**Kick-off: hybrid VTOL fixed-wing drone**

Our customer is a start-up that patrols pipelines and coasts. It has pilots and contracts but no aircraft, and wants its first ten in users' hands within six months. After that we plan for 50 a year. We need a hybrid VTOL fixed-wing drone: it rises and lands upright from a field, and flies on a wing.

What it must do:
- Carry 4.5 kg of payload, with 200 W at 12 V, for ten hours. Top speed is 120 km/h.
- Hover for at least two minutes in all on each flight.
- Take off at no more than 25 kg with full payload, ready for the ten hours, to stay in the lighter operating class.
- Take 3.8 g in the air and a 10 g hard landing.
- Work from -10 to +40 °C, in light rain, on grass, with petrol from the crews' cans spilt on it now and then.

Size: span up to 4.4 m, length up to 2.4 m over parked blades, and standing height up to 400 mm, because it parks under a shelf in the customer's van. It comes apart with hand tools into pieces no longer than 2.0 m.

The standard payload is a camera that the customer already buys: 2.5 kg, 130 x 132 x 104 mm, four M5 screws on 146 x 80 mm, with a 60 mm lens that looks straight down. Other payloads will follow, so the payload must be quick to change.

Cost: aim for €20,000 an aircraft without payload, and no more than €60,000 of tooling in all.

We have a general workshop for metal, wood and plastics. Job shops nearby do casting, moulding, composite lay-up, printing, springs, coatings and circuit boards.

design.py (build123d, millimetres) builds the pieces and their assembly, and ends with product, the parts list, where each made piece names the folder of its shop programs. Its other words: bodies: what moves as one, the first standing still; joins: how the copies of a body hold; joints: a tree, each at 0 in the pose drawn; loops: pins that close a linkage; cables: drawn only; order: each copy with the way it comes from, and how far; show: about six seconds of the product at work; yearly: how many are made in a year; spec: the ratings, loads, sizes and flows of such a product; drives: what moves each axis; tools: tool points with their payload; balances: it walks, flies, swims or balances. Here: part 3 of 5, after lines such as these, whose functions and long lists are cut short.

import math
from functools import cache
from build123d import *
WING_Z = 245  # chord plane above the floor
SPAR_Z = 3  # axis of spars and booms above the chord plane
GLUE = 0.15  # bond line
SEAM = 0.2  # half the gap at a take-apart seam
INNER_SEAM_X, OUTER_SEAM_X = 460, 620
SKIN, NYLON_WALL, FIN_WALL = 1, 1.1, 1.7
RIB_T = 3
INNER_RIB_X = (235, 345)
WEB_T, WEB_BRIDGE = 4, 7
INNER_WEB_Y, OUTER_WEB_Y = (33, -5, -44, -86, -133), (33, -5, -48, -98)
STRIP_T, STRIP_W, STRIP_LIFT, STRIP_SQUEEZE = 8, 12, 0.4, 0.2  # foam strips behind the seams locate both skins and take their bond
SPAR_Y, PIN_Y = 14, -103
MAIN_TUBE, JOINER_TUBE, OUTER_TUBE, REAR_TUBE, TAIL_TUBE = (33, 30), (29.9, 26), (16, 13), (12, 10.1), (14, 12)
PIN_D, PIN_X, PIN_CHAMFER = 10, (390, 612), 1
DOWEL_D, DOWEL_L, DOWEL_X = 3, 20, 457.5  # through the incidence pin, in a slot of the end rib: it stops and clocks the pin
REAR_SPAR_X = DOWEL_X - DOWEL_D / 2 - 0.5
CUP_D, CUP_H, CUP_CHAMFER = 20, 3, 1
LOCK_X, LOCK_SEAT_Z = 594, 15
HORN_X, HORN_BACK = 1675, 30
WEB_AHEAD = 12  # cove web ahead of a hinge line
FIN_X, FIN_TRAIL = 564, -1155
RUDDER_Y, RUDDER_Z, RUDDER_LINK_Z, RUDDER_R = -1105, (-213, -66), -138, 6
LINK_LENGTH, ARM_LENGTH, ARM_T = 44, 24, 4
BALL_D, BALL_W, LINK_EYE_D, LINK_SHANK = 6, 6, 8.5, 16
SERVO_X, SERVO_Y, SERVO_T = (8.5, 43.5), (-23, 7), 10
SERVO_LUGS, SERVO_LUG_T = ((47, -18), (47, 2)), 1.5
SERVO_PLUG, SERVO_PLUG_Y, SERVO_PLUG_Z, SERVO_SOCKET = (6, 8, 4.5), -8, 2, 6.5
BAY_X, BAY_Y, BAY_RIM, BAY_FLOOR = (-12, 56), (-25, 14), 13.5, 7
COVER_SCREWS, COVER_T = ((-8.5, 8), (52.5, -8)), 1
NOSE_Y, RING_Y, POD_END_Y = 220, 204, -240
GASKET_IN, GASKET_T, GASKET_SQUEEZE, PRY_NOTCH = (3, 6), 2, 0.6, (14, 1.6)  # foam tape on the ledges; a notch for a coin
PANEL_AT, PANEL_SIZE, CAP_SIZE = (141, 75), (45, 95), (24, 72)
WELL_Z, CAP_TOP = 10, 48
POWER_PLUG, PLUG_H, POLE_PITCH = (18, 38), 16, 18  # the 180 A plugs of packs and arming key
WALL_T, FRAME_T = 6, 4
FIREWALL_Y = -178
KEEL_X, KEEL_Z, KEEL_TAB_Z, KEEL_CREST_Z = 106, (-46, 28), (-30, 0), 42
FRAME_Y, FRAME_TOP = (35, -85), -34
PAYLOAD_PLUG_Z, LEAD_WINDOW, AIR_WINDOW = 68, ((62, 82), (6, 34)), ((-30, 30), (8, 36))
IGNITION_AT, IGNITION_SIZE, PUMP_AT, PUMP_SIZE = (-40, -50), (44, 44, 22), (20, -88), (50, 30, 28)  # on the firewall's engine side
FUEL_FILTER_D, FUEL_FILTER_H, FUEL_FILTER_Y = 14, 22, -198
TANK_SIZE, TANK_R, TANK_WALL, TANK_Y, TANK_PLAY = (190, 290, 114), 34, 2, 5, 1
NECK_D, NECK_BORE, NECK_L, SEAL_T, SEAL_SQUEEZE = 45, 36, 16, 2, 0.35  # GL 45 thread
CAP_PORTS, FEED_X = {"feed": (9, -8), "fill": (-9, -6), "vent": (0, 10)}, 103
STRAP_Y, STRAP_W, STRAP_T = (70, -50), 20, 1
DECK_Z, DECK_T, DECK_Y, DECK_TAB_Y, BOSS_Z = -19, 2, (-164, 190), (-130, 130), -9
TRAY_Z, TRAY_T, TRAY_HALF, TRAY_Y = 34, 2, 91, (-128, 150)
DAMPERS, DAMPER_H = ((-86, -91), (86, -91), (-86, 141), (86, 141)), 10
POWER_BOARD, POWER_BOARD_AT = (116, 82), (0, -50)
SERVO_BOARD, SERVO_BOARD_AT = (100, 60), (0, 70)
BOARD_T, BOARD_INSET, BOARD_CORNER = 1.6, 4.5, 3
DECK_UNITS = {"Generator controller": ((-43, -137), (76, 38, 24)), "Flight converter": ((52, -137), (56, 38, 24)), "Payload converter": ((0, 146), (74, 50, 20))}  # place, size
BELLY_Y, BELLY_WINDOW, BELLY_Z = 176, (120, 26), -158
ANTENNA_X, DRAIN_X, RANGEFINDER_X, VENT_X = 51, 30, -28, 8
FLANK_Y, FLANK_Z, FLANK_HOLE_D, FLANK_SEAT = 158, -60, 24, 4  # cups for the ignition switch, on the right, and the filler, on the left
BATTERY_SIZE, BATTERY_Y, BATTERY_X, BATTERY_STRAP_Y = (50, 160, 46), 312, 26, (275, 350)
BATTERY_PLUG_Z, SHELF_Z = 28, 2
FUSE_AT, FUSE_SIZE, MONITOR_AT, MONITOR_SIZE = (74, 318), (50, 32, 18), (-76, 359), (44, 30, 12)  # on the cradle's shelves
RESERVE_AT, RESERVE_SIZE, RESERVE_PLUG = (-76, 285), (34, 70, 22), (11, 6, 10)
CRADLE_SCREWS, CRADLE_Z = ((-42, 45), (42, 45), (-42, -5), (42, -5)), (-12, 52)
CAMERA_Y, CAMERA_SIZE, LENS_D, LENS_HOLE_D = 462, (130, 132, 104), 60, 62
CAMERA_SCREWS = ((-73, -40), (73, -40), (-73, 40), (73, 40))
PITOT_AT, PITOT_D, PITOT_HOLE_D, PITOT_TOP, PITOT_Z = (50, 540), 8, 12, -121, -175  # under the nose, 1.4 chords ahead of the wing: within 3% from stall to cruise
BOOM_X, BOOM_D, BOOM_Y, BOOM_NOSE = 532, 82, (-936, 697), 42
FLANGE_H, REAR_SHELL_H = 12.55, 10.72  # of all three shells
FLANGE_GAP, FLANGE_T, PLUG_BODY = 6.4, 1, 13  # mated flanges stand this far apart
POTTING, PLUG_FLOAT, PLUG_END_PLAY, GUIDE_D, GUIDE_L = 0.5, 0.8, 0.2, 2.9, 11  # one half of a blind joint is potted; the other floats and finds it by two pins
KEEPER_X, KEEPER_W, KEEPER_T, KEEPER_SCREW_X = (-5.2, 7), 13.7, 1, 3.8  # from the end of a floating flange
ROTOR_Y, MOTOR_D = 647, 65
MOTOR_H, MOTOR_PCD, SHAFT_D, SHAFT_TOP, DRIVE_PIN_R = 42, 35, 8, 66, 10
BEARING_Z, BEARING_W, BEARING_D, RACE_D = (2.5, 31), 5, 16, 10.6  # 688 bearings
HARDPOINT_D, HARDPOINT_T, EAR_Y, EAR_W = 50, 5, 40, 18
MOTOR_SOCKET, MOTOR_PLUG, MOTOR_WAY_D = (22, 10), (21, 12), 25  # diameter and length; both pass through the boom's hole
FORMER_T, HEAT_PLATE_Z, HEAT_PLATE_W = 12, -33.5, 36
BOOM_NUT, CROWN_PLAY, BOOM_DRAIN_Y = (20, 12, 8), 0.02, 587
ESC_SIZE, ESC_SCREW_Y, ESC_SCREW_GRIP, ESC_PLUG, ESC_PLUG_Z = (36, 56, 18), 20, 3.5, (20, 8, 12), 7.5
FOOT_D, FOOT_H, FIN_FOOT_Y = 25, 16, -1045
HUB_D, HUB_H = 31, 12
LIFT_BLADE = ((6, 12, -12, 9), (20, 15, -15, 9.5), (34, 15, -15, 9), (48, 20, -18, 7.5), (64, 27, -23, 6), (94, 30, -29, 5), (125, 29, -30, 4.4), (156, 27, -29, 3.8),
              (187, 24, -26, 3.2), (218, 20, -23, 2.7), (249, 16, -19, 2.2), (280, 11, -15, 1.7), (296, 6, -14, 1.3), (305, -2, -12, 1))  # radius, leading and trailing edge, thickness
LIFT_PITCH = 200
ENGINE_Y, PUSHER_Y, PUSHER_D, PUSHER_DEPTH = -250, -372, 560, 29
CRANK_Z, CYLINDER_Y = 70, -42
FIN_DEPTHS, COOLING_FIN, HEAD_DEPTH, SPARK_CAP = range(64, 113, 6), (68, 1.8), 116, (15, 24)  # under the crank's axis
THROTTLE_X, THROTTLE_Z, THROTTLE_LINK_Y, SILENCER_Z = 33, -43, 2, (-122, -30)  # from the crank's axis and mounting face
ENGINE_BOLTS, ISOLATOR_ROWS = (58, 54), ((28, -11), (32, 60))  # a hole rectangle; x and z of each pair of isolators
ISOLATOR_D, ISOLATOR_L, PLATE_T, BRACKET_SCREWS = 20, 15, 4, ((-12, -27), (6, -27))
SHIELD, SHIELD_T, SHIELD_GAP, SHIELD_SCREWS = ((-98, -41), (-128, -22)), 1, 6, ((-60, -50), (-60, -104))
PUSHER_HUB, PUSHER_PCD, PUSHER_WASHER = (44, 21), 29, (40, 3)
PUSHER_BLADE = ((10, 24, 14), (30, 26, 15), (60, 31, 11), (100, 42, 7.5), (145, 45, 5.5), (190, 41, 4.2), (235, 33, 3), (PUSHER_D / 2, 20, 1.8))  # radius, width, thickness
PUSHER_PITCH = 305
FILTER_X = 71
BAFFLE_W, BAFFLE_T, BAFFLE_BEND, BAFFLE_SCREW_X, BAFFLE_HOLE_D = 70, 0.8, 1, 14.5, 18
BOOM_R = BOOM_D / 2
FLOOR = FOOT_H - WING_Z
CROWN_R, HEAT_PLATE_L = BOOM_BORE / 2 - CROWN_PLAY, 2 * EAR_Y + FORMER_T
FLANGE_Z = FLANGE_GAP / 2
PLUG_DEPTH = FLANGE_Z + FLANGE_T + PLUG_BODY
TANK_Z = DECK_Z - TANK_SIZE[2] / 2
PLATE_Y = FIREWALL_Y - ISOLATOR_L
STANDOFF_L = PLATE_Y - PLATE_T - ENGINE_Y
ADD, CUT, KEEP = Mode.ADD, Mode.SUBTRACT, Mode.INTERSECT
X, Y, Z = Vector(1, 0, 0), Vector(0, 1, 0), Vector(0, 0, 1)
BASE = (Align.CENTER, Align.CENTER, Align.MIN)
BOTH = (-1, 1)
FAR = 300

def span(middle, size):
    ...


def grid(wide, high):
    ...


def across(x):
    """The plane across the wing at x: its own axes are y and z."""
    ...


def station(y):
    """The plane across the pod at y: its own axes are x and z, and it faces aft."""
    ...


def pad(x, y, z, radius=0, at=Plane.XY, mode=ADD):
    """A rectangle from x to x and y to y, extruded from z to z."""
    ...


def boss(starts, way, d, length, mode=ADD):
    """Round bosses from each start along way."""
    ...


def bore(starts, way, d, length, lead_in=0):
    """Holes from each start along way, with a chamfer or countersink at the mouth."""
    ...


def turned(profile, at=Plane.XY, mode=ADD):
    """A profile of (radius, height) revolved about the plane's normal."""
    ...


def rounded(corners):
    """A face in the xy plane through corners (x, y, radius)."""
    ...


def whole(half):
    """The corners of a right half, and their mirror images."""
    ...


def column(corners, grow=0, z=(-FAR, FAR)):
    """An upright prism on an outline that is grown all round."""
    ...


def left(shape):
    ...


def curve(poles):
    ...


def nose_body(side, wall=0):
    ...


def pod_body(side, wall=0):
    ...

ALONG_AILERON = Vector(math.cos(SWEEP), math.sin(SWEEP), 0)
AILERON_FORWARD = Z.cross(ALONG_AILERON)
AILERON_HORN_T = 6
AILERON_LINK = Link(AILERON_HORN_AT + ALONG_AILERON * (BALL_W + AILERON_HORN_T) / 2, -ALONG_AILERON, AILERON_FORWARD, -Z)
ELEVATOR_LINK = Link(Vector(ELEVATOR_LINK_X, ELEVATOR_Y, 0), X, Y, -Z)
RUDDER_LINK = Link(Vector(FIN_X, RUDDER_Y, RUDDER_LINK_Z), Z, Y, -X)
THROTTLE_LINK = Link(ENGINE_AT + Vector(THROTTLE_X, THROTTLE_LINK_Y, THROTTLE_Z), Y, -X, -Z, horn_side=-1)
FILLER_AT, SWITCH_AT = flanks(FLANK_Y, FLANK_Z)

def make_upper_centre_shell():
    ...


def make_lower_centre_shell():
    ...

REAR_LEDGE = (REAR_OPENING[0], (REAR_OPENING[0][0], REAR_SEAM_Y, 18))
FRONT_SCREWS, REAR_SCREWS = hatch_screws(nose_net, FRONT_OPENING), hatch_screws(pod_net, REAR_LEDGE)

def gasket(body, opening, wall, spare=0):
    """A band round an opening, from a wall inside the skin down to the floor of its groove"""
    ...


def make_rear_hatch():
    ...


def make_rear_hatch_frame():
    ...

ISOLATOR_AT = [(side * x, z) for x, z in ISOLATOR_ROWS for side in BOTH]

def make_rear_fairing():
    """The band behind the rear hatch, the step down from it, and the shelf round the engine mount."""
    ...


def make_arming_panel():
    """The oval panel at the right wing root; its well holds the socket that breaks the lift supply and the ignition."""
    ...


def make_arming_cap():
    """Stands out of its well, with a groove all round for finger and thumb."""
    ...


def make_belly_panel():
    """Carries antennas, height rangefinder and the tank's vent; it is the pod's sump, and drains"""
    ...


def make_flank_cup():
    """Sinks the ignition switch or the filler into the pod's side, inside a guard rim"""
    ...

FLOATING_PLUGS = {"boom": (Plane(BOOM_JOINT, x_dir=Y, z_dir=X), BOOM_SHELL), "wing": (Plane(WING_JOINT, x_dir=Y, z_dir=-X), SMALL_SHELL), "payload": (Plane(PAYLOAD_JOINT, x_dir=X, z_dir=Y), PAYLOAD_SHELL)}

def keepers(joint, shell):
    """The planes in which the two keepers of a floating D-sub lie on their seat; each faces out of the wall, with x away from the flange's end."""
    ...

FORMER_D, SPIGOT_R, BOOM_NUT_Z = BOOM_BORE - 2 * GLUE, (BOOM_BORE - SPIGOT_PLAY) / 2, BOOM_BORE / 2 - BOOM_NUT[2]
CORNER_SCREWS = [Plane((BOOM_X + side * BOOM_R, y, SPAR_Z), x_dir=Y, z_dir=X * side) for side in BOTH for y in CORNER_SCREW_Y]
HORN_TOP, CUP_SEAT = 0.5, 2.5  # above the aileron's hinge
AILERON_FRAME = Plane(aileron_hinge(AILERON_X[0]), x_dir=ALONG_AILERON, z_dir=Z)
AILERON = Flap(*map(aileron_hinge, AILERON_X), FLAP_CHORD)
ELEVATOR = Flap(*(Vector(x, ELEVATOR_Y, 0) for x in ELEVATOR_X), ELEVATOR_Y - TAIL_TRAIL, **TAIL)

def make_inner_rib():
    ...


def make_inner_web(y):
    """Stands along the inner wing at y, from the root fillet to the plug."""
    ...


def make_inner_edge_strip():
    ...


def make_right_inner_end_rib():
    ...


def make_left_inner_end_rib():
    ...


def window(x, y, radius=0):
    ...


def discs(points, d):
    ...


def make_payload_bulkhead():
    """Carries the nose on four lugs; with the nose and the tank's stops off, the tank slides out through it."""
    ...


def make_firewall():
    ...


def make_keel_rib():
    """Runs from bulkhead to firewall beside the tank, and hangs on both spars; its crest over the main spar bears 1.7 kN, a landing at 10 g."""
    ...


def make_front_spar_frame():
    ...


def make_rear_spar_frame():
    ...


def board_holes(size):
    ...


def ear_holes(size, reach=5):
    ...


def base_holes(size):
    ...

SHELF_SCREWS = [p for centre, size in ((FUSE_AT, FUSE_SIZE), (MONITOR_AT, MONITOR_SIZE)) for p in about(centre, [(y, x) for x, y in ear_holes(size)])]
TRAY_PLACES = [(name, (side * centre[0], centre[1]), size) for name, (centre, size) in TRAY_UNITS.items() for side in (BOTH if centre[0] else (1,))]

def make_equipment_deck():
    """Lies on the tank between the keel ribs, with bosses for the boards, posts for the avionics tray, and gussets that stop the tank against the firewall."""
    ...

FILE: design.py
def make_battery_cradle():
    """Stands out from the bulkhead into the nose, under the front hatch and above the tank's way."""
    half, front = BATTERY_X + BATTERY_SIZE[0] / 2 + STRAP_T + 0.3, BATTERY_Y + BATTERY_SIZE[1] / 2 + 0.3
    low, high = CRADLE_Z
    with BuildPart() as cradle:
        with BuildSketch(across(-half - 2)):
            Polygon((RING_Y, low), (RING_Y + 12, low), (front + 2, -5), (front + 2, 5), (RING_Y + 12, high), (RING_Y, high), align=None)
        extrude(amount=2 * half + 4, dir=X)
        pad((-half, half), (RING_Y + 3, front + 2), (-60, -2), mode=CUT)
        pad((-half, half), (RING_Y + 3, front), (0, high), mode=CUT)
        pad((-half, half), (front, front + 2), (5, high), mode=CUT)
        pad(*AIR_WINDOW, (-3, 0), 8, station(RING_Y), CUT)
        pad((-half, half), span(BATTERY_Y - BATTERY_SIZE[1] / 2 - 1.3, 2), (0, 6))
        for side in BOTH:
            pad((side * 10, side * 42), (BATTERY_Y - 70, front - 10), (-2, 0), 8, mode=CUT)
            for y in BATTERY_STRAP_Y:
                pad((side * half, side * (half - 2.5)), span(y, STRAP_W + 2), (-2, 0), mode=CUT)
        pad((half, FUSE_AT[0] + FUSE_SIZE[1] / 2), span(FUSE_AT[1], FUSE_SIZE[0] + 22), (0, SHELF_Z), 1)  # shelf for the main fuses
        (x, y), (wide, long, _) = RESERVE_AT, RESERVE_SIZE
        pad((x - wide / 2 - 4.5, -half), (y - long / 2 - 3, front), (0, SHELF_Z), 1)  # shelf for the reserve battery and the cell monitor
        for side in BOTH:
            pad(span(x, wide), span(y + side * (long / 2 + 1.3), 2), (0, SHELF_Z + 4))
            pad(span(x + side * (wide / 2 + STRAP_T / 2), 2.5), span(y, STRAP_W + 2), (0, SHELF_Z), mode=CUT)
        boss([(*p, SHELF_Z) for p in SHELF_SCREWS], -Z, 7.5, 10)
        bore([(*p, SHELF_Z) for p in SHELF_SCREWS], -Z, 2.3, 10)
        boss([(x, RING_Y, z) for x, z in CRADLE_SCREWS], Y, 12, 9)
        bore([(x, RING_Y, z) for x, z in CRADLE_SCREWS], Y, 6, 9)
    return cradle.part


NECK_END = TANK_SIZE[1] / 2 + NECK_L


def tank_body(wall):
    with BuildPart() as body:
        Box(*(size - 2 * wall for size in TANK_SIZE))
        fillet(body.edges(), TANK_R - wall)
        boss((0, 0, 0), Y, NECK_D - 2 * wall, NECK_END - wall)
    return body.part


def make_fuel_tank():
    """5.4 litres, on the centre of gravity; its only opening is a threaded neck."""
    with BuildPart() as tank:
        add(tank_body(0))
        add(tank_body(TANK_WALL), mode=CUT)
        bore((0, TANK_SIZE[1] / 2 - TANK_WALL, 0), Y, NECK_D - 2 * TANK_WALL, TANK_WALL, lead_in=1.2)
        bore((0, 0, 0), Y, NECK_BORE, FAR)
    return tank.part


def make_pitot_mount():
    """Bonded into the lower nose shell; its spigot fills the shell's hole."""
    x, y = PITOT_AT
    with BuildPart() as mount:
        pad(span(x, 24), span(y, 24), (-FAR, PITOT_TOP), 4)
        add(nose_body(-1, SKIN + GLUE), mode=KEEP)
        boss((x, y, PITOT_TOP), -Z, PITOT_D + 3.6, 14)
        bore((x, y, PITOT_TOP), -Z, PITOT_D + 0.2, 20)
    return mount.part


# ---------------------------------------------------------------- metal fittings


def make_motor_hardpoint():
    """Sits on the boom under a lift motor; the origin is on the boom's axis"""
    top = BOOM_R + HARDPOINT_T
    with BuildPart() as seat:
        with BuildSketch(Plane.XY.offset(top)) as plan:
            Circle(HARDPOINT_D / 2)
            SlotCenterToCenter(2 * EAR_Y, EAR_W, rotation=90)
            fillet([v for v in plan.vertices() if abs(math.hypot(v.X, v.Y) - HARDPOINT_D / 2) < 0.01 and abs(v.Y) > 1], 6)
        extrude(amount=-HARDPOINT_D / 2)
        boss((0, -FAR / 2, 0), Y, BOOM_D, FAR, CUT)
        for (x, y), d in HARDPOINT_HOLES:
            bore((x, y, top), -Z, d, 20)
        bore([(x, y, top - MOTOR_SCREW_GRIP) for x, y in MOTOR_BOLTS], -Z, MOTOR_SCREW_RECESS, 20)
    return seat.part


MOTOR_BOLTS, MOTOR_SCREW_GRIP, MOTOR_SCREW_RECESS = grid(MOTOR_PCD / math.sqrt(2), MOTOR_PCD / math.sqrt(2)), 3, 8.5
HARDPOINT_HOLES = [*((p, 4.5) for p in MOTOR_BOLTS), ((0, -EAR_Y), 5.5), ((0, EAR_Y), 5.5), ((0, 0), MOTOR_SOCKET[0] + 1)]


def crowned(wide, long, flat_z):
    """A block between a flat face and the boom's bore; the origin is on the boom's axis."""
    pad(span(0, wide), span(0, long), sorted((flat_z, math.copysign(BOOM_R, flat_z))))
    boss((0, -FAR / 2, 0), Y, 2 * CROWN_R, FAR, KEEP)


def make_heat_plate():
    """Screwed to the boom's floor on thermal paste: its controller's 35 W spread into the tube, in the rotor's wash, at a rise of 38 K"""
    with BuildPart() as plate:
        crowned(HEAT_PLATE_W, HEAT_PLATE_L, HEAT_PLATE_Z)
        bore([(0, ear * EAR_Y, HEAT_PLATE_Z) for ear in BOTH], -Z, 5, 10)
        bore([(0, end * ESC_SCREW_Y, HEAT_PLATE_Z) for end in BOTH], -Z, 3.4, 10)
        bore([(0, end * ESC_SCREW_Y, HEAT_PLATE_Z - ESC_SCREW_GRIP) for end in BOTH], -Z, 6.5, 10)
    return plate.part


def make_boom_nut():
    """Bears on the boom's bore, so that a hardpoint's screw clamps metal only"""
    with BuildPart() as nut:
        crowned(*BOOM_NUT[:2], BOOM_NUT_Z)
        bore((0, 0, 0), Z, 5, BOOM_R)
    return nut.part


def make_heat_shield():
    """Stands between the silencer and the pod's plastic; the origin is on the crank's axis"""
    with BuildPart() as shield:
        with BuildSketch():
            add(window(*SHIELD, 6))
            add(discs(SHIELD_SCREWS, 4.5), mode=CUT)
        extrude(amount=SHIELD_T)
    return shield.part


BAFFLE_SCREWS = [(side * BAFFLE_SCREW_X, CYLINDER_Y) for side in BOTH]


def make_cylinder_baffle():
    """Keeps the duct's air between the fins and under the head, and the silencer's heat off them; the origin is on the crank's axis"""
    with BuildPart() as baffle:
        with BuildSketch(station(CYLINDER_Y)):
            for wall, mode in ((BAFFLE_T, ADD), (0, CUT)):
                add(rounded(whole(((BAFFLE_W / 2 + wall, -FIN_DEPTHS[0], 0), (BAFFLE_W / 2 + wall, -HEAD_DEPTH - wall, BAFFLE_BEND + wall)))), mode=mode)
        extrude(amount=COOLING_FIN[0] / 2, both=True)
        bore((0, CYLINDER_Y, -HEAD_DEPTH), -Z, BAFFLE_HOLE_D, BAFFLE_T)
        bore([(x, y, -HEAD_DEPTH) for x, y in BAFFLE_SCREWS], -Z, 4.5, BAFFLE_T)
    return baffle.part

def make_plug_keeper():
    """Lies over one end of a floating D-sub's flange, forked round its guide pin"""
    with BuildPart() as keeper:
        with BuildSketch():
            add(window(KEEPER_X, span(0, KEEPER_W), 1))
            add([window((KEEPER_X[0] - 2, -0.4), span(0, GUIDE_D + 2 * PLUG_FLOAT + 0.5), 1), *discs([(KEEPER_SCREW_X, 0)], 2.4)], mode=CUT)
        extrude(amount=KEEPER_T)
    return keeper.part


def make_engine_plate():
    """Floats on four isolators; the origin is on the crank's axis"""
    mounts, r = [(x, z - CRANK_Z) for x, z in ISOLATOR_AT], ISOLATOR_D / 2
    (low_x, low_z), (high_x, _) = mounts[1::2]
    with BuildPart() as plate:
        with BuildSketch():
            add(rounded(whole(((high_x + r, ENGINE_BOLTS[1] / 2 + 8, r), (high_x + r, -ENGINE_BOLTS[1] / 2, 0), (low_x + r, low_z + r, 0), (low_x + r, low_z - r, r)))))
            add([window((-19, 19), (-19, 22), 10), rounded(whole(((12, -35, 6), (low_x - r, low_z - r, 0))))], mode=CUT)
            add(discs(mounts + grid(*ENGINE_BOLTS), 5.5), mode=CUT)
        extrude(amount=PLATE_T)
        bore([(x, z, 0) for x, z in BRACKET_SCREWS], Z, 3, PLATE_T)
    return plate.part


STANDOFF_D, STANDOFF_CHAMFER, STANDOFF_THREAD, STANDOFF_DRILL = 10, 0.4, 12, 15


def chamfered_bar(d, length, edge):
    turned(((0, 0), (d / 2 - edge, 0), (d / 2, edge), (d / 2, length - edge), (d / 2 - edge, length), (0, length)))


def make_engine_standoff():
    with BuildPart() as post:
        chamfered_bar(STANDOFF_D, STANDOFF_L, STANDOFF_CHAMFER)
        for z, way in ((0, Z), (STANDOFF_L, -Z)):
            bore((0, 0, z), way, 4.2, STANDOFF_DRILL)
            bore((0, 0, z), way, 5, STANDOFF_THREAD)
    return post.part


def make_incidence_pin():
    """Bonded into the rear spar up to its dowel; the lock screw goes through its tapped end"""
    length = PIN_X[1] - PIN_X[0]
    with BuildPart() as pin:
        chamfered_bar(PIN_D, length, PIN_CHAMFER)
        bore((0, -PIN_D, LOCK_X - PIN_X[0]), Y, 4, 2 * PIN_D)
        bore((-PIN_D, 0, DOWEL_X - PIN_X[0]), X, DOWEL_D, 2 * PIN_D)
    return pin.part


CUP_BORE, CUP_SINK = 4.5, 8.96  # for ISO 10642 M4


def make_cup_washer():
    r = CUP_D / 2
    with BuildPart() as cup:
        turned(((CUP_BORE / 2, 0), (r, 0), (r, CUP_H - CUP_CHAMFER), (r - CUP_CHAMFER, CUP_H), (CUP_SINK / 2, CUP_H), (CUP_BORE / 2, CUP_H - (CUP_SINK - CUP_BORE) / 2)))
    return cup.part


def make_propeller_washer():
    with BuildPart() as washer:
        with BuildSketch():
            Circle(PUSHER_WASHER[0] / 2)
            Circle(5.25, mode=CUT)
            with PolarLocations(PUSHER_PCD / 2, 4, 45):
                Circle(2.75, mode=CUT)
        extrude(amount=PUSHER_WASHER[1])
    return washer.part


def horn(tang, top, heel, thick):
    """A horn whose eye lies square under the hinge; x is forward from the hinge"""
    with BuildSketch() as outline:
        with BuildLine():
            Polyline((4.5, -ARM_LENGTH), (tang[1], heel), (tang[1], top), (tang[0], top), (tang[0], -10), (-16, -12), (-4.5, -ARM_LENGTH))
            ThreePointArc((-4.5, -ARM_LENGTH), (0, -ARM_LENGTH - 4.5), (4.5, -ARM_LENGTH))
        make_face()
    extrude(outline.sketch, thick, dir=Z)
    bore((0, -ARM_LENGTH, 0), Z, 3, thick)


def make_aileron_horn():
    with BuildPart() as plate:
        horn((-HORN_BACK - 6, -5), HORN_TOP, -7.2, AILERON_HORN_T)
        bore((-HORN_BACK, HORN_TOP, AILERON_HORN_T / 2), -Y, 4, 14)
    return plate.part


def make_tail_horn():
    with BuildPart() as plate:
        horn((-18, -4), 1, -5.2, ARM_T)
    return plate.part


def make_servo_cover():
    """Closes a servo bay; the arm comes through its slot"""
    with BuildPart() as cover:
        with BuildSketch():
            add(window(BAY_X, BAY_Y, 3))
            add([window(span(BALL_W / 2 + ARM_T / 2, ARM_T + 2), (-12.2, 12.2), 1), *discs(COVER_SCREWS, 2.4)], mode=CUT)
        extrude(amount=COVER_T)
    return cover.part


def make_throttle_bracket():
    """Holds the throttle servo under the generator"""
    link, foot = THROTTLE_LINK, PLATE_Y - PLATE_T - THROTTLE_LINK.servo.Y
    with BuildPart() as bracket:
        link.pad((SERVO_X[0], foot), SERVO_Y, (-8, -SERVO_T / 2))
        link.pad((SERVO_X[1] + 0.3, foot), SERVO_Y, (-8, -SERVO_LUG_T / 2))
        link.pad((foot - 2.5, foot), SERVO_Y, (-21, -8))
        bore([link.at(x, y, 0) for x, y in SERVO_LUGS], -link.out, 1.7, 8)
        bore([(x, PLATE_Y - PLATE_T, CRANK_Z + z) for x, z in BRACKET_SCREWS], -Y, 3.4, 2.5)
    return bracket.part


def board(size):
    with BuildPart() as plate:
        with BuildSketch():
            RectangleRounded(*size, BOARD_CORNER)
            add(discs(board_holes(size), 3.2), mode=CUT)
        extrude(amount=BOARD_T)
    return plate.part


def make_power_board():
    return board(POWER_BOARD)


def make_servo_board():
    return board(SERVO_BOARD)


# ---------------------------------------------------------------- bought: lift drive


def stator_core(at, hub, tip, z):
    """Twelve laminated teeth with their shoes"""
    with BuildSketch(at.offset(z[0])) as teeth:
        Circle(tip)
        Circle(tip - 1.6, mode=CUT)
        with PolarLocations(tip, 12, 15):
            Rectangle(6, 2.4, mode=CUT)
        with PolarLocations((hub + tip) / 2 - 1, 12):
            Rectangle(tip - hub, TOOTH_W)
        Circle(hub)
    extrude(teeth.sketch, z[1] - z[0], dir=at.z_dir)


def winding(hub, tip, z):
    """A coil on each tooth, and the ring of links between them"""
    with BuildPart() as coils:
        with Locations((0, 0, sum(z) / 2)), PolarLocations((hub + tip) / 2 - 0.7, 12):
            Box(tip - hub - 3.6, COIL_W, z[1] - z[0] + 4)
            Box(tip - hub, TOOTH_W, z[1] - z[0], mode=CUT)
        turned(((hub + 0.3, z[0] - 2), (hub + 3, z[0] - 2), (hub + 3, z[0] - 0.5), (hub + 0.3, z[0] - 0.5)))
    return coils.part


def magnets(at, inner, outer, z):
    with BuildSketch(at.offset(z[0])) as ring:
        Circle(outer + 0.5)
        Circle(inner, mode=CUT)
        with PolarLocations(inner, 14):
            Rectangle(10, 2.6, mode=CUT)
    extrude(ring.sketch, z[1] - z[0], dir=at.z_dir)


LIFT_CORE, GENERATOR_CORE = (13, 27.5, (10.5, 35.5)), (13, 24, (8, 28))  # hub radius, tip radius, stack
TOOTH_W, COIL_W, BACK_IRON = 4.6, 7.4, 3  # of lift motors and generator; the back iron is the bell's wall behind the magnets


MOTOR_KEY = ((8, 8, 7), (8, -8, 7), (-8, -8, 1), (-8, 8, 7))


def make_motor_stator():
    top = BEARING_Z[1] + BEARING_W
    with BuildPart() as stator:
        turned(((0, 0), (HARDPOINT_D / 2, 0), (HARDPOINT_D / 2 + 3, 3), (HARDPOINT_D / 2 + 3, 7), (11, 7), (11, top), (0, top)))
        stator_core(Plane.XY, *LIFT_CORE)
        bore((0, 0, 0), Z, 13.5, top)
        bore((0, 0, 0), Z, BEARING_D, BEARING_Z[0] + BEARING_W)
        bore((0, 0, top), -Z, BEARING_D, BEARING_W)
        bore([(x, y, 0) for x, y in MOTOR_BOLTS], Z, 4, 6.5)
        pad(span(0, 8), (-MOTOR_D / 2 + 0.3, -26), (3, 6.8), 1)  # index sensor
        boss((0, 0, 0), -Z, *MOTOR_SOCKET)
        add(column(MOTOR_KEY, 0, (-MOTOR_SOCKET[1], -2)), mode=CUT)
    return stator.part


def make_motor_plug():
    """It mates at z = 0"""
    with BuildPart() as plug:
        boss((0, 0, 0), -Z, *MOTOR_PLUG)
        add(column(MOTOR_KEY, CONTACT_GRIP / 2, (0, MOTOR_SOCKET[1] - 2.5)))
    return plug.part


def make_motor_winding():
    return winding(*LIFT_CORE)


CLIP_Z, SHIM_T = 1.3, 0.5


def make_motor_bell():
    r, s, top, seat = MOTOR_D / 2, SHAFT_D / 2, MOTOR_H, BEARING_Z[1] + BEARING_W
    with BuildPart() as bell:
        turned(((0, 0.3), (s - 0.3, 0.3), (s, 0.6), (s, CLIP_Z - 0.05), (3, CLIP_Z - 0.05), (3, CLIP_Z + 0.7), (s, CLIP_Z + 0.7), (s, seat), (5.2, seat), (5.2, top - 3.5), (r - BACK_IRON, top - 3.5), (r - BACK_IRON, 8),
                (r, 8), (r, top - 3), (r - 2, top - 1), (r - 5, top - 1), (r - 5, top), (s, top), (s, SHAFT_TOP - 0.6), (s - 0.6, SHAFT_TOP), (0, SHAFT_TOP)))
        magnets(Plane.XY, LIFT_CORE[1] + 0.4, r - BACK_IRON, LIFT_CORE[2])
        for end in BOTH:
            pad(span(0, 20), span(end * 22, 8), (top - 3.5, top), 3.5, mode=CUT)  # cooling slots under the blade roots
        boss([(0, end * DRIVE_PIN_R, top) for end in BOTH], Z, 3, 4)  # drive pins
        boss((0, 1 - r, 8), -Z, 1.8, 0.6)  # index magnet, in line with the drive pins: it parks the blades along the boom
    return bell.part


def blade_section(radius, lead, trail, thick):
    """A cambered section from its leading to its trailing edge, each (x, z), at a radius along y."""
    nose, tail = Vector(lead[0], radius, lead[1]), Vector(trail[0], radius, trail[1])
    chord = tail - nose
    up = chord.cross(Y).normalized()
    up = up * thick if up.Z > 0 else up * -thick
    arch = min(0.04 * chord.length / thick, 0.5) if radius > 40 else 0
    sides = [[nose, nose + up * (side * 0.6), nose + chord * 0.45 + up * (side * 0.7 + arch), tail + up * (side * 0.12)] for side in (1, -1)]
    return Wire([curve(sides[0]), curve([sides[0][-1], sides[1][-1]]), curve(sides[1][::-1])])


@cache
def make_clockwise_rotor():
    """Seen from above; the blades lie along y."""
    sections = []
    for radius, lead, trail, thick in LIFT_BLADE:
        slope = min(LIFT_PITCH / (2 * math.pi * radius), max(radius - 20, 0) / 130)
        sections.append(blade_section(radius, (lead, HUB_H / 2 + lead * slope), (trail, HUB_H / 2 + trail * slope), thick))
    blade = Solid.make_loft(sections)
    with BuildPart() as rotor:
        boss((0, 0, 0), Z, HUB_D + 1, HUB_H)
        with PolarLocations(0, 2):
            add(blade)
        bore((0, 0, 0), Z, SHAFT_D + 0.05, HUB_H)
        bore([(0, end * DRIVE_PIN_R, 0) for end in BOTH], Z, 3.05, 5)
    return rotor.part


def make_anticlockwise_rotor():
    return left(make_clockwise_rotor())


def flat_key(size, grow=0, depth=6):
    """The keyed nose of a small plug, or its socket."""
    x, y = size[0] / 2 - 1, size[1] / 2 - 1
    return column(((x, y, 0), (x, -y, 0), (1.5 - x, -y, 0), (-x, 1.5 - y, 0), (-x, y, 0)), grow, (-depth, 0))


def make_flat_plug(size):
    """It mates at z = 0."""
    with BuildPart() as plug:
        pad(span(0, size[0]), span(0, size[1]), (0, size[2]), 1)
        add(flat_key(size, CONTACT_GRIP / 2, 5.5))
    return plug.part


ESC_SOCKET = Plane((0, -ESC_SIZE[1] / 2, ESC_PLUG_Z), x_dir=X, z_dir=-Y)


def make_motor_controller():
    with BuildPart() as case:
        pad(span(0, ESC_SIZE[0]), span(0, ESC_SIZE[1]), (0, ESC_SIZE[2]), 3)
        for x in (-14, -9, 9, 14):
            pad(span(x, 2), span(0, FAR), (ESC_SIZE[2] - 3, ESC_SIZE[2]), mode=CUT)
        bore([(0, end * ESC_SCREW_Y, 0) for end in BOTH], Z, 3, 6)
        add(ESC_SOCKET.location * flat_key(ESC_PLUG), mode=CUT)
    return case.part


# ---------------------------------------------------------------- bought: engine; the origin is on the crank's axis at the mounting face

AFT = station(0)
DRIVER_Y, CRANK_D, CASE_R = PUSHER_Y - ENGINE_Y, 12, 30
PORT_X, EXHAUST_Z, INTAKE_X, INJECTOR_X, SILENCER_Y = 36, -53, (24, 44), 39.5, -3
THROTTLE_BORE, BUTTERFLY_PLAY = 16, 0.1
GENERATOR_L = GENERATOR_CORE[2][1] + 9
PUSHER_BOLTS = grid(PUSHER_PCD / math.sqrt(2), PUSHER_PCD / math.sqrt(2))


def make_engine():
    """Crankcase and finned cylinder of an inverted 35 cc two-stroke, under the cover"""
    with BuildPart() as engine:
        pad(span(0, ENGINE_BOLTS[0] + 14), span(0, ENGINE_BOLTS[1] + 14), (0, 6), 7, AFT)
        turned(((0, 0), (CASE_R, 0), (CASE_R, 68), (22, 76), (16, 104), (16, -DRIVER_Y - 13), (0, -DRIVER_Y - 13)), AFT)
        boss((0, CYLINDER_Y, 0), -Z, 42, HEAD_DEPTH)
        pad((-PORT_X, 0), span(CYLINDER_Y, 26), span(EXHAUST_Z, 15))
        pad((0, INTAKE_X[0]), span(CYLINDER_Y, 26), span(THROTTLE_Z, 24))
        for z in FIN_DEPTHS:
            pad(span(0, COOLING_FIN[0]), span(CYLINDER_Y, COOLING_FIN[0]), (-z - COOLING_FIN[1], -z), 6)
        boss((0, CYLINDER_Y, -HEAD_DEPTH), -Z, *SPARK_CAP)
        bore([(x, y, -HEAD_DEPTH) for x, y in BAFFLE_SCREWS], Z, 4, 7)
        bore((0, 0, 0), -Y, CRANK_D + 0.06, FAR)
        bore([(x, 0, z) for x, z in grid(*ENGINE_BOLTS)], -Y, 5.5, 6)
    return engine.part


def make_crankshaft():
    with BuildPart() as shaft:
        nose = -DRIVER_Y
        turned(((0, -GENERATOR_L - 2), (CRANK_D / 2, -GENERATOR_L - 2), (CRANK_D / 2, nose - 12.9), (14, nose - 12.9), (14, nose - 12), (21, nose - 12), (21, nose), (5, nose), (5, nose + 25), (4, nose + 26), (0, nose + 26)), AFT)
        bore([(x, DRIVER_Y, z) for x, z in PUSHER_BOLTS], Y, 5, 14)
    return shaft.part


def make_generator_stator():
    with BuildPart() as stator:
        turned(((0, 0), (24, 0), (24, 3), (11, 3), (11, GENERATOR_L - 6), (0, GENERATOR_L - 6)))
        stator_core(Plane.XY, *GENERATOR_CORE)
        pad(span(0, 8), (-29.5, -23), (0, 3.8), 1)  # index sensor
        bore((0, 0, 0), Z, CRANK_D + 2, GENERATOR_L)
    return stator.part


def make_generator_winding():
    return winding(*GENERATOR_CORE)


def make_generator_rotor():
    r, top = 29, GENERATOR_L
    with BuildPart() as bell:
        turned(((CRANK_D / 2, top - 5.9), (10, top - 5.9), (10, top - 3), (r - BACK_IRON, top - 3), (r - BACK_IRON, 5), (r, 5), (r, top - 2), (r - 2, top), (CRANK_D / 2, top)))
        magnets(Plane.XY, GENERATOR_CORE[1] + 0.4, r - BACK_IRON, GENERATOR_CORE[2])
        with Locations((0, 0, top)), PolarLocations(18, 6):
            Hole(5, 3)
        boss((0, -28, 5), -Z, 1.8, 0.6)  # index magnet: it parks the blades level, with the piston at the end of its stroke and the ports open
    return bell.part


def make_silencer():
    low, top = SILENCER_Z
    with BuildPart() as box:
        with BuildSketch(Plane.XY.offset(low)):
            add(rounded(((-39, SILENCER_Y, 3), (-39, -81, 3), (-93, -81, 34), (-93, -19, 4), (-82, -19, 0), (-82, SILENCER_Y, 4))))
        extrude(amount=top - low)
        chamfer(box.faces().sort_by(Axis.Z)[-1].edges() + box.faces().sort_by(Axis.Z)[0].edges(), 2)
        boss((-39, -33, top - 11), -X, 29, 60)
        for x in (-83, -67):  # clamp bands
            boss((x + 2, -33, top - 11), -X, 32, 4)
        boss((-67, -54, top - 2), Z, 11, 5)
        pad((-40, -PORT_X), span(CYLINDER_Y, 24), span(EXHAUST_Z, 13))
        boss((-66, -52, low), -Z, 16, 38)  # tail pipe
        bore((-66, -52, low - 38), Z, 14, 38)
        boss([(x, SILENCER_Y, z) for x, z in SHIELD_SCREWS], Y, 9, SHIELD_GAP)  # for the heat shield
        bore([(x, SILENCER_Y + SHIELD_GAP, z) for x, z in SHIELD_SCREWS], -Y, 4, SHIELD_GAP)
    return box.part


def make_throttle_body():
    """Between the cylinder and the air filter, with the injector on top"""
    inner, outer = INTAKE_X
    with BuildPart() as body:
        boss((inner, CYLINDER_Y, THROTTLE_Z), X, 22, outer - inner)
        boss((THROTTLE_X, THROTTLE_LINK_Y - BALL_W / 2 - ARM_T - 0.1, THROTTLE_Z), -Y, 11, THROTTLE_LINK_Y - CYLINDER_Y - BALL_W / 2 - ARM_T + 13)
        boss((INJECTOR_X, CYLINDER_Y, THROTTLE_Z), Z, 8, 28)
        bore((inner, CYLINDER_Y, THROTTLE_Z), X, THROTTLE_BORE, outer - inner)
        bore((THROTTLE_X, 0, THROTTLE_Z), -Y, 5.06, FAR)
    return body.part


def make_throttle_valve():
    """The origin is in the pushrod's plane"""
    centre = THROTTLE_LINK_Y - CYLINDER_Y
    with BuildPart() as valve:
        with BuildSketch(Plane.XY.offset(BALL_W / 2)):
            with Locations((ARM_LENGTH / 2, 0)):
                SlotCenterToCenter(ARM_LENGTH, 9)
        extrude(amount=ARM_T)
        boss((0, 0, BALL_W / 2), Z, 5, centre + 12)
        boss((0, 0, centre + 13.2), Z, 8, 1.8)
        boss(Vector(0, 0, centre) - Vector(1, -1, 0).normalized() / 2, (1, -1, 0), THROTTLE_BORE - BUTTERFLY_PLAY, 1)
        bore((ARM_LENGTH, 0, 0), Z, 3, 10)
    return valve.part


def make_air_filter():
    with BuildPart() as can:
        turned(((0, 1), (18, 1), (25.5, 9), (25.5, 46), (24, 48), (24, 54), (29, 54), (29, 59), (26.5, 60), (29, 61), (29, 68), (9, 68), (9, 77), (12, 79), (12, 88), (0, 88)), AFT)
        pad((-FAR, INTAKE_X[1] - FILTER_X), (CYLINDER_Y - 20, CYLINDER_Y + 14), (-FAR, FAR), mode=CUT)
        boss((INTAKE_X[1] - FILTER_X, CYLINDER_Y, 0), X, 22, 10)
    return can.part


def make_pusher_propeller():
    """Its hub's forward face is z = 0 and its blades lie along y."""
    sections = []
    for radius, wide, thick in PUSHER_BLADE:
        deep = wide * min(PUSHER_PITCH / (2 * math.pi * radius), radius / 65)
        middle = -PUSHER_HUB[1] / 2 if radius < 40 else -PUSHER_DEPTH / 2
        sections.append(blade_section(radius, (wide / 2, middle + deep / 2), (-wide / 2, middle - deep / 2), thick))
    blade = Solid.make_loft(sections)
    with BuildPart() as propeller:
        boss((0, 0, 0), -Z, *PUSHER_HUB)
        with PolarLocations(0, 2):
            add(blade)
        bore((0, 0, 0), -Z, 10.05, PUSHER_DEPTH)
        bore([(x, y, 0) for x, y in PUSHER_BOLTS], -Z, 5.2, PUSHER_DEPTH)
    return propeller.part


def make_isolator():
    r = ISOLATOR_D / 2
    with BuildPart() as mount:
        turned(((0, 0), (r, 0), (r, 2), (r - 1.5, ISOLATOR_L / 2), (r, ISOLATOR_L - 2), (r, ISOLATOR_L), (0, ISOLATOR_L)))
        bore((0, 0, 0), Z, 5, 6.6)
        bore((0, 0, ISOLATOR_L), -Z, 5, 6.6)
    return mount.part


# ---------------------------------------------------------------- bought: servos, electrics and plumbing


def make_servo_case():
    with BuildPart() as case:
        pad(SERVO_X, SERVO_Y, span(0, SERVO_T), 1)
        for x, y in SERVO_LUGS:
            pad((SERVO_X[1] - 1, x + 3), span(y, 6), span(0, SERVO_LUG_T), 1)
            bore((x, y, -5), Z, 2.4, 10)
        bore((SERVO_X[0], 0, 0), X, 8.1, 10)
        bore((SERVO_X[0], 0, 0), X, 6.06, 16)
        pad((SERVO_X[1] - 5, SERVO_X[1]), span(SERVO_PLUG_Y, SERVO_SOCKET), span(0, SERVO_SOCKET), mode=CUT)
    return case.part


def make_servo_plug():
    """It mates at x = 0."""
    long, wide, high = SERVO_PLUG
    with BuildPart() as plug:
        pad((0, long), span(0, wide), span(0, high))
        pad((-4.5, 0), span(0, SERVO_SOCKET + CONTACT_GRIP), span(-SERVO_PLUG_Z, SERVO_SOCKET + CONTACT_GRIP))
    return plug.part


def make_servo_arm():
    with BuildPart() as arm:
        with BuildSketch(across(BALL_W / 2)):
            with Locations((0, -ARM_LENGTH / 2)):
                SlotCenterToCenter(ARM_LENGTH, 8, rotation=90)
        extrude(amount=ARM_T, dir=X)
        boss((BALL_W / 2, 0, 0), X, 8, SERVO_X[0] + 9.9 - BALL_W / 2)
        boss((SERVO_X[0], 0, 0), X, 6, 15)
        bore((0, 0, -ARM_LENGTH), X, 3, 10)
    return arm.part


def make_ball_link():
    """The eye is round z and the shank runs along x."""
    with BuildPart() as link:
        Cylinder(LINK_EYE_D / 2, 4)
        boss((LINK_EYE_D / 2 - 1, 0, 0), X, 3.8, 4)
        boss((5.5, 0, 0), X, 5, LINK_SHANK - 5.5)
        Sphere(BALL_D / 2 + 0.03, mode=CUT)
        bore((LINK_SHANK, 0, 0), -X, 3, 9.8)
    return link.part


def make_link_ball():
    with BuildPart() as ball:
        Sphere(BALL_D / 2)
        Cylinder(2.1, BALL_W)
        Cylinder(1.52, BALL_W + 2, mode=CUT)
    return ball.part


CONTACT_GRIP = 0.04


def jack_holes(shell):
    return [side * shell[1] / 2 for side in BOTH]


def d_sub(shell, plug, posts=False, guides=False):
    """A keyed D-sub. The joint's middle is z = 0: both shells stand 6 ahead of their flanges, the socket's inside the plug's."""
    wide, _, rear = shell
    with BuildPart() as half:
        pad(span(0, wide), span(0, FLANGE_H), (FLANGE_Z, FLANGE_Z + FLANGE_T), 1)
        pad(span(0, rear), span(0, REAR_SHELL_H), (FLANGE_Z + FLANGE_T, PLUG_DEPTH), 1)
        with BuildSketch(Plane.XY.offset(FLANGE_Z)) as nose:
            Trapezoid(rear - 2.9 + plug, 7.9 + plug, 80)
            if plug:
                Trapezoid(rear - 2.9 - CONTACT_GRIP, 7.9 - CONTACT_GRIP, 80, mode=CUT)
        extrude(nose.sketch, -6)
        if posts:
            boss([(x, 0, FLANGE_Z) for x in jack_holes(shell)], -Z, 5, FLANGE_GAP)
        for x in jack_holes(shell):
            if guides:
                turned(((0, 0), (GUIDE_D / 2, 0), (GUIDE_D / 2, 3 - GUIDE_L), (0.3, -GUIDE_L), (0, -GUIDE_L)), Plane((x, 0, FLANGE_Z)))
            else:
                bore((x, 0, -FLANGE_Z), Z, 3 if posts else 3.1, FLANGE_GAP + (0 if posts else FLANGE_T))
    return half.part


def make_deck_unit(size):
    """A finned case with a mounting ear at each end."""
    with BuildPart() as case:
        pad(span(0, size[0]), span(0, size[1]), (0, size[2]), 3)
        pad(span(0, size[0] + 20), span(0, 12), (0, 2), 4)
        for x in range(-18, 19, 6):
            pad(span(x, 3), span(0, size[1] - 8), (size[2] - 3, size[2]), mode=CUT)
        bore([(x, y, 0) for x, y in ear_holes(size)], Z, 3.4, 2)
    return case.part


PUMP_INLET = PUMP_SIZE[0] / 2, 0, FIREWALL_Y - FUEL_FILTER_Y


def make_fuel_pump():
    """The filter screws into its end."""
    with BuildPart() as pump:
        pad(span(0, PUMP_SIZE[0]), span(0, PUMP_SIZE[1]), (0, PUMP_SIZE[2]), 3)
        pad(span(0, PUMP_SIZE[0] + 28), span(0, 12), (0, 2), 4)
        bore([(x, y, 0) for x, y in ear_holes(PUMP_SIZE, 8)], Z, 5.5, 2)
        bore(PUMP_INLET, -X, 8, 8)
    return pump.part


def make_tray_unit(size):
    """A case with two tapped holes underneath."""
    with BuildPart() as case:
        pad(span(0, size[0]), span(0, size[1]), (0, size[2]), 4)
        chamfer(case.faces().sort_by(Axis.Z)[-1].edges(), 2)
        bore([(x, y, 0) for x, y in base_holes(size)], Z, 3, 6)
    return case.part


def make_block(size, radius):
    with BuildPart() as block:
        Box(*size, align=BASE)
        fillet(block.edges(), radius)
    return block.part


def make_round(*profile):
    with BuildPart() as piece:
        turned(profile)
    return piece.part


def make_rod(d, length):
    return make_round((0, 0), (d / 2, 0), (d / 2, length), (0, length))


def make_tube(size, length):
    return make_round((size[1] / 2, 0), (size[0] / 2, 0), (size[0] / 2, length), (size[1] / 2, length))


def make_strap(wide, z, radii):
    """A closed loop across the pod, round what is wide and spans z; radii are its lower and upper corners."""
    with BuildPart() as strap:
        with BuildSketch(station(STRAP_W / 2)):
            for grow, mode in ((STRAP_T, ADD), (0, CUT)):
                add(rounded(whole(((wide / 2 + grow, z[1] + grow, radii[1] + grow), (wide / 2 + grow, z[0] - grow, radii[0] + grow)))), mode=mode)
        extrude(amount=STRAP_W)
    return strap.part


POWER_KEY, KEY_DEPTH = ((6.5, 16.5, 0), (6.5, -16.5, 0), (-3, -16.5, 0), (-6.5, -13, 0), (-6.5, 16.5, 0)), 14
PACK_SOCKET = Plane((0, BATTERY_SIZE[1] / 2, BATTERY_PLUG_Z), x_dir=X, z_dir=Y)
RESERVE_SOCKET = Plane((0, -RESERVE_SIZE[1] / 2, RESERVE_SIZE[2] / 2), x_dir=X, z_dir=-Y)


def make_arming_socket():
    with BuildPart() as socket:
        pad(span(0, POWER_PLUG[0]), span(0, POWER_PLUG[1]), (-22, 0), 3)
        add(column(POWER_KEY, 0, (-KEY_DEPTH, 0)), mode=CUT)
    return socket.part


def make_power_plug():
    with BuildPart() as plug:
        pad(span(0, POWER_PLUG[0]), span(0, POWER_PLUG[1]), (0, PLUG_H), 3)
        add(column(POWER_KEY, CONTACT_GRIP / 2, (0.5 - KEY_DEPTH, 0)))
    return plug.part


def make_lift_battery():
    """Its socket looks forward."""
    with BuildPart() as pack:
        add(make_block(BATTERY_SIZE, 3))
        add(PACK_SOCKET.location * column(POWER_KEY, 0, (-KEY_DEPTH, 0)), mode=CUT)
    return pack.part


def make_reserve_battery():
    """Its socket looks aft."""
    with BuildPart() as pack:
        add(make_block(RESERVE_SIZE, 3))
        add(RESERVE_SOCKET.location * flat_key(RESERVE_PLUG), mode=CUT)
    return pack.part


def make_sensor():
    """A day and infrared camera that looks down through the belly."""
    wide, long, high = CAMERA_SIZE
    with BuildPart() as sensor:
        pad(span(0, wide), span(0, long), (0, high), 14)
        chamfer(sensor.faces().sort_by(Axis.Z)[-1].edges(), 8)
        pad(span(0, wide + 32), span(0, long - 22), (0, 4), 8)
        turned(((0, 0), (LENS_D / 2, 0), (LENS_D / 2, -44), (LENS_D / 2 - 4, -44), (LENS_D / 2 - 5, -41), (0, -42)))
        bore([(x, y, 0) for x, y in CAMERA_SCREWS], Z, 5.5, 4)
    return sensor.part


def make_rangefinder():
    with BuildPart() as sensor:
        pad(span(0, 30), span(0, 18), (0, 20), 2)
        boss([(-6.5, 0, 0), (6.5, 0, 0)], -Z, 10, 3)
    return sensor.part


def make_pitot_probe():
    with BuildPart() as probe:
        boss((0, 0, 0), -Z, PITOT_D, PITOT_TOP - PITOT_Z + 4)
        turned(((0, -8), (3, -6), (3, 34), (1.6, 41), (1, 41), (1, 30), (0, 30)), Plane((0, 0, PITOT_Z - PITOT_TOP), z_dir=Y))
    return probe.part


def make_toggle_switch():
    with BuildPart() as switch:
        pad(span(0, 13), span(0, 8), (-13, -3))
        pad(span(0, 10), span(0, 0.8), (-18, -13))
        turned(((0, -3), (3, -3), (3, 5), (1.35, 5), (1.6, 13.5), (0, 14.7)))
    return switch.part


TANK_CAP_T, BARB_L = 3, 6


def make_tank_cap():
    """It presses its seal at z = 0; each of its three ways has a barb inside and outside."""
    r = NECK_D / 2
    with BuildPart() as cap:
        turned(((0, 0), (r, 0), (r, -14), (r + 3.5, -14), (r + 3.5, TANK_CAP_T - 1), (r + 2.5, TANK_CAP_T), (0, TANK_CAP_T)))
        ports = [(x, -z, -BARB_L) for x, z in CAP_PORTS.values()]
        boss(ports, Z, 4, TANK_CAP_T + 2 * BARB_L)
        bore(ports, Z, 2.5, TANK_CAP_T + 2 * BARB_L)
    return cap.part


def make_damper():
    return make_round((0, -5), (1.5, -5), (1.5, 0), (5, 0), (5, 1.5), (4, DAMPER_H / 2), (5, DAMPER_H - 1.5), (5, DAMPER_H), (1.5, DAMPER_H), (1.5, DAMPER_H - 5), (0, DAMPER_H - 5))


# ---------------------------------------------------------------- bought: fasteners


def make_screw(kind, d, length):
    """ISO 4762 cap, ISO 7380 button, ISO 10642 countersunk or a pan-head tapping screw; the head bears at z = 0."""
    r, tip = d / 2, ((0, -length), (d * 0.38, -length), (d / 2, d * 0.12 - length))
    profile, top = {
        "cap": ((*tip, (r, 0), (0.75 * d + 0.5, 0), (0.75 * d + 0.5, 0.9 * d), (0.65 * d + 0.5, d), (0, d)), d),
        "button": ((*tip, (r, 0), (0.95 * d, 0), (0.95 * d, 0.08 * d), (0.86 * d, 0.22 * d), (0.62 * d, 0.42 * d), (0.39 * d, 0.55 * d), (0, 0.55 * d)), 0.55 * d),
        "countersunk": ((*tip, (r, -0.62 * d), (1.12 * d, 0), (0, 0)), 0),
        "tapping": (((0, -length), (0.1 * d, -length), (r, 0.8 * d - length), (r, 0), (0.95 * d, 0), (0.95 * d, 0.48 * d), (0.63 * d, 0.83 * d), (0, 0.83 * d)), 0.83 * d),
    }[kind]
    with BuildPart() as screw:
        turned(profile)
        with BuildSketch(Plane.XY.offset(top)):
            if kind == "tapping":
                Rectangle(d, 0.2 * d)
                Rectangle(0.2 * d, d)
            else:
                RegularPolygon((0.4 if kind == "cap" else 0.31) * d, 6, major_radius=False)
        extrude(amount=-0.4 * d, mode=CUT)
    return screw.part


def make_insert(d, length):
    return make_round((d / 2, -length), (d / 2 + 0.5, -length), (d / 2 + 0.5, 0), (d / 2, 0))


def make_rotor_nut():
    with BuildPart() as nut:
        with BuildSketch():
            RegularPolygon(6.5, 6, major_radius=False)
        extrude(amount=6.8)
        turned(((0, 6.8), (6.1, 6.8), (5.2, 9.2), (0, 9.2)))
        bore((0, 0, 0), Z, SHAFT_D, 10)
    return nut.part


def make_panel_nut():
    with BuildPart() as nut:
        with BuildSketch():
            RegularPolygon(5, 6, major_radius=False)
            Circle(3, mode=CUT)
        extrude(amount=3)
    return nut.part


def make_e_clip():
    with BuildPart() as clip:
        with BuildSketch():
            Circle(6)
            Circle(3, mode=CUT)
            with Locations((5, 0)):
                Rectangle(10, 5.3, mode=CUT)
        extrude(amount=0.7)
    return clip.part


# ---------------------------------------------------------------- places; of a pair, the left one comes first

UP = Location((0, 0, WING_Z))


def at(origin, z=Z, x=None):
    return Location(Plane(origin, x_dir=x or (X if abs(Vector(z).X) < 0.5 else Y if abs(Vector(z).Y) < 1e-9 else None), z_dir=z))


def flip(v):
    return Vector(-v.X, v.Y, v.Z)


def mirrored(place):
    plane = Plane(place)
    return at(flip(plane.origin), flip(plane.z_dir), -flip(plane.x_dir))


def pair(*places):
    return [*map(mirrored, places), *places]


def ribs(*xs):
    return [Location(across(-x - RIB_T)) for x in xs] + [Location(across(x)) for x in xs]


def copies(piece, places):
    return [UP * place * piece for place in places]


SIDES = ("left", "right")
LINKS = {f"{side} {name}": link.mirrored() if side == "left" else link for name, link in (("aileron", AILERON_LINK), ("elevator", ELEVATOR_LINK), ("rudder", RUDDER_LINK)) for side in SIDES}
SURFACE_LINKS = list(LINKS.values())
LINKS["throttle"] = THROTTLE_LINK
MOTORS = {f"{end} {side} rotor": at((s * BOOM_X, e * ROTOR_Y, SPAR_Z), Z, X * e) for s, side in zip(BOTH, SIDES) for e, end in ((1, "front"), (-1, "rear"))}
CLOCKWISE = ("front left rotor", "rear right rotor")
MOTOR_BASE = BOOM_R + HARDPOINT_T
AILERON_AT, ELEVATOR_AT = AILERON.plane.location, ELEVATOR.plane.location
TURNED_OVER = Rot(0, 180, 0)
RUDDER_AT = at((FIN_X, RUDDER_Y, RUDDER_Z[1]), X, -Z)
WEB_AT = [at(flip(AILERON_FRAME.origin + AILERON_FORWARD * WEB_AHEAD), flip(AILERON_FORWARD), flip(ALONG_AILERON)), at(AILERON_FRAME.origin + AILERON_FORWARD * (WEB_AHEAD + WEB_T), -AILERON_FORWARD, ALONG_AILERON)]
AILERON_PIN_L, ELEVATOR_PIN_L, RUDDER_PIN_L = 520, 874, 167
FEET = pair(at((BOOM_X, ROTOR_Y, FLOOR), -Z), at((FIN_X, FIN_FOOT_Y, FLOOR), -Z))
BOOM_SCREWS, HATCH_SCREWS = pair(*map(Location, CORNER_SCREWS)), FRONT_SCREWS + REAR_SCREWS
TRAY_TOP, BOARD_TOP, BELLY_IN = TRAY_Z + TRAY_T, BOSS_Z + BOARD_T, BELLY_Z + 3
NECK_AT = Vector(0, TANK_Y + NECK_END, TANK_Z)
CAP_AT = NECK_AT + Y * (SEAL_T - SEAL_SQUEEZE)
FUEL_FILTER_AT = Vector(PUMP_AT[0] + PUMP_INLET[0], FUEL_FILTER_Y, PUMP_AT[1])
SHIELD_Y = ENGINE_Y + SILENCER_Y + SHIELD_GAP + SHIELD_T

FLOATS = [(Plane(place), shell) for joint, shell in map(FLOATING_PLUGS.get, ("boom", "wing")) for place in pair(Location(joint))] + [FLOATING_PLUGS["payload"]]
KEEPERS = [Location(keeper) for joint, shell in FLOATS for keeper in keepers(joint, shell)]


def sunk(plane, depth):
    return Location(plane.offset(-depth))


def web_places(y):
    return [at((0, y - WEB_T / 2, 0), Y, -X), at((0, y + WEB_T / 2, 0), -Y)]


def strip_places(lift):
    return [at((0, 0, lift + STRIP_T / 2), -Z, -X), at((0, 0, lift - STRIP_T / 2))]


def on_motors(*places):
    return [motor * place for motor in MOTORS.values() for place in places]


def on_base(z):
    return on_motors(Pos(0, 0, MOTOR_BASE + z))


def horn_place(link, thick):
    normal = link.forward.cross(-link.out)
    return at(link.hinge + link.axis * (BALL_W + thick) / 2 - normal * thick / 2, normal, link.forward)


def cover_place(link):
    normal = link.plane().z_dir
    return at(link.at(0, 0, BAY_RIM + (COVER_T if normal.dot(link.out) < 0 else 0)), normal, link.axis)


def tray_places(name):
    return [at((*centre, TRAY_TOP)) for unit, centre, _ in TRAY_PLACES if unit == name]


def deck_place(name):
    return [at((*DECK_UNITS[name][0], BOSS_Z))]


if __name__ == "__main__":
    assembly = Compound(children=[
        UP * make_equipment_deck(),  # Equipment deck-1
        *copies(make_keel_rib(), [Location(across(x)) for x in (-KEEL_X - FRAME_T, KEEL_X)]),  # Keel rib
        UP * make_payload_bulkhead(),  # Payload bulkhead-1
        UP * Location(station(FIREWALL_Y + WALL_T)) * make_firewall(),  # Firewall-1
        UP * Location(station(FRAME_Y[0])) * make_front_spar_frame(),  # Front spar frame-1
        UP * Location(station(FRAME_Y[1])) * make_rear_spar_frame(),  # Rear spar frame-1
        UP * at((SEAM - INNER_SEAM_X, SPAR_Y, SPAR_Z), X) * make_tube(MAIN_TUBE, 2 * (INNER_SEAM_X - SEAM)),  # Centre spar-1
        UP * at((-REAR_SPAR_X, PIN_Y, SPAR_Z), X) * make_tube(REAR_TUBE, 2 * REAR_SPAR_X),  # Rear spar-1
        *copies(make_inner_rib(), ribs(*INNER_RIB_X)),  # Inner rib
        *copies(make_inner_web(INNER_WEB_Y[0]), web_places(INNER_WEB_Y[0])),  # Inner web A
        *copies(make_inner_web(INNER_WEB_Y[1]), web_places(INNER_WEB_Y[1])),  # Inner web B
        *copies(make_inner_web(INNER_WEB_Y[2]), web_places(INNER_WEB_Y[2])),  # Inner web C
        *copies(make_inner_web(INNER_WEB_Y[3]), web_places(INNER_WEB_Y[3])),  # Inner web D
        *copies(make_inner_web(INNER_WEB_Y[4]), web_places(INNER_WEB_Y[4])),  # Inner web E
        *copies(make_inner_edge_strip(), strip_places(STRIP_LIFT)),  # Inner edge strip
        UP * make_left_inner_end_rib(),  # Left inner end rib-1
        UP * make_right_inner_end_rib(),  # Right inner end rib-1
        *copies(make_incidence_pin(), pair(at((PIN_X[0], PIN_Y, SPAR_Z), X))),  # Incidence pin
        *copies(make_rod(DOWEL_D, DOWEL_L), pair(at((DOWEL_X, PIN_Y - DOWEL_L / 2, SPAR_Z), Y))),  # Stop dowel
        UP * make_upper_centre_shell(),  # Upper centre shell-1
        UP * make_lower_centre_shell(),  # Lower centre shell-1
        UP * make_rear_hatch_frame(),  # Rear hatch frame-1
        UP * gasket(pod_body, whole(REAR_LEDGE), NYLON_WALL - GASKET_SQUEEZE),  # Rear hatch gasket-1
        UP * make_rear_hatch(),  # Rear hatch-1
        UP * make_rear_fairing(),  # Rear fairing-1
        UP * make_arming_panel(),  # Arming panel-1
        UP * make_arming_cap(),  # Arming cap-1
        UP * at((*PANEL_AT, WELL_Z)) * make_arming_socket(),  # Arming socket-1
        UP * at((*PANEL_AT, WELL_Z)) * make_power_plug(),  # Arming plug-1
        UP * make_belly_panel(),  # Belly panel-1
        *copies(make_round((0, -9), (3, -9), (3, 0), (7, 0), (6, 8), (4.5, 12), (4, 34), (2.5, 36), (0, 36)), [at((side * ANTENNA_X, BELLY_Y, BELLY_Z), -Z) for side in BOTH]),  # Antenna
        *copies(make_flank_cup(), [at((0, 2 * FLANK_Y, 0), Z, -X), Location()]),  # Flank cup
        *copies(make_round((0, -14), (2, -14), (2, -9), (3, -9), (3, 0), (6, 0), (6, 3), (4.5, 5), (0, 5)), [sunk(FILLER_AT, FLANK_SEAT), at((VENT_X, BELLY_Y, BELLY_Z), -Z)]),  # Fuel fitting
        UP * sunk(SWITCH_AT, FLANK_SEAT) * make_toggle_switch(),  # Ignition switch-1
        *copies(make_panel_nut(), [at((x, BELLY_Y, BELLY_IN)) for x in (-ANTENNA_X, ANTENNA_X, VENT_X)] + [sunk(FILLER_AT, FLANK_SEAT + 6), sunk(SWITCH_AT, FLANK_SEAT)]),  # Panel nut
        UP * at((RANGEFINDER_X, BELLY_Y, BELLY_IN)) * make_rangefinder(),  # Rangefinder-1
        UP * make_pitot_mount(),  # Pitot mount-1
        UP * at((*PITOT_AT, PITOT_TOP)) * make_pitot_probe(),  # Pitot probe-1

        UP * at((0, TANK_Y, TANK_Z)) * make_fuel_tank(),  # Fuel tank-1
        UP * at(NECK_AT, Y) * make_tube((NECK_D - 1, NECK_BORE), SEAL_T),  # Cap seal-1
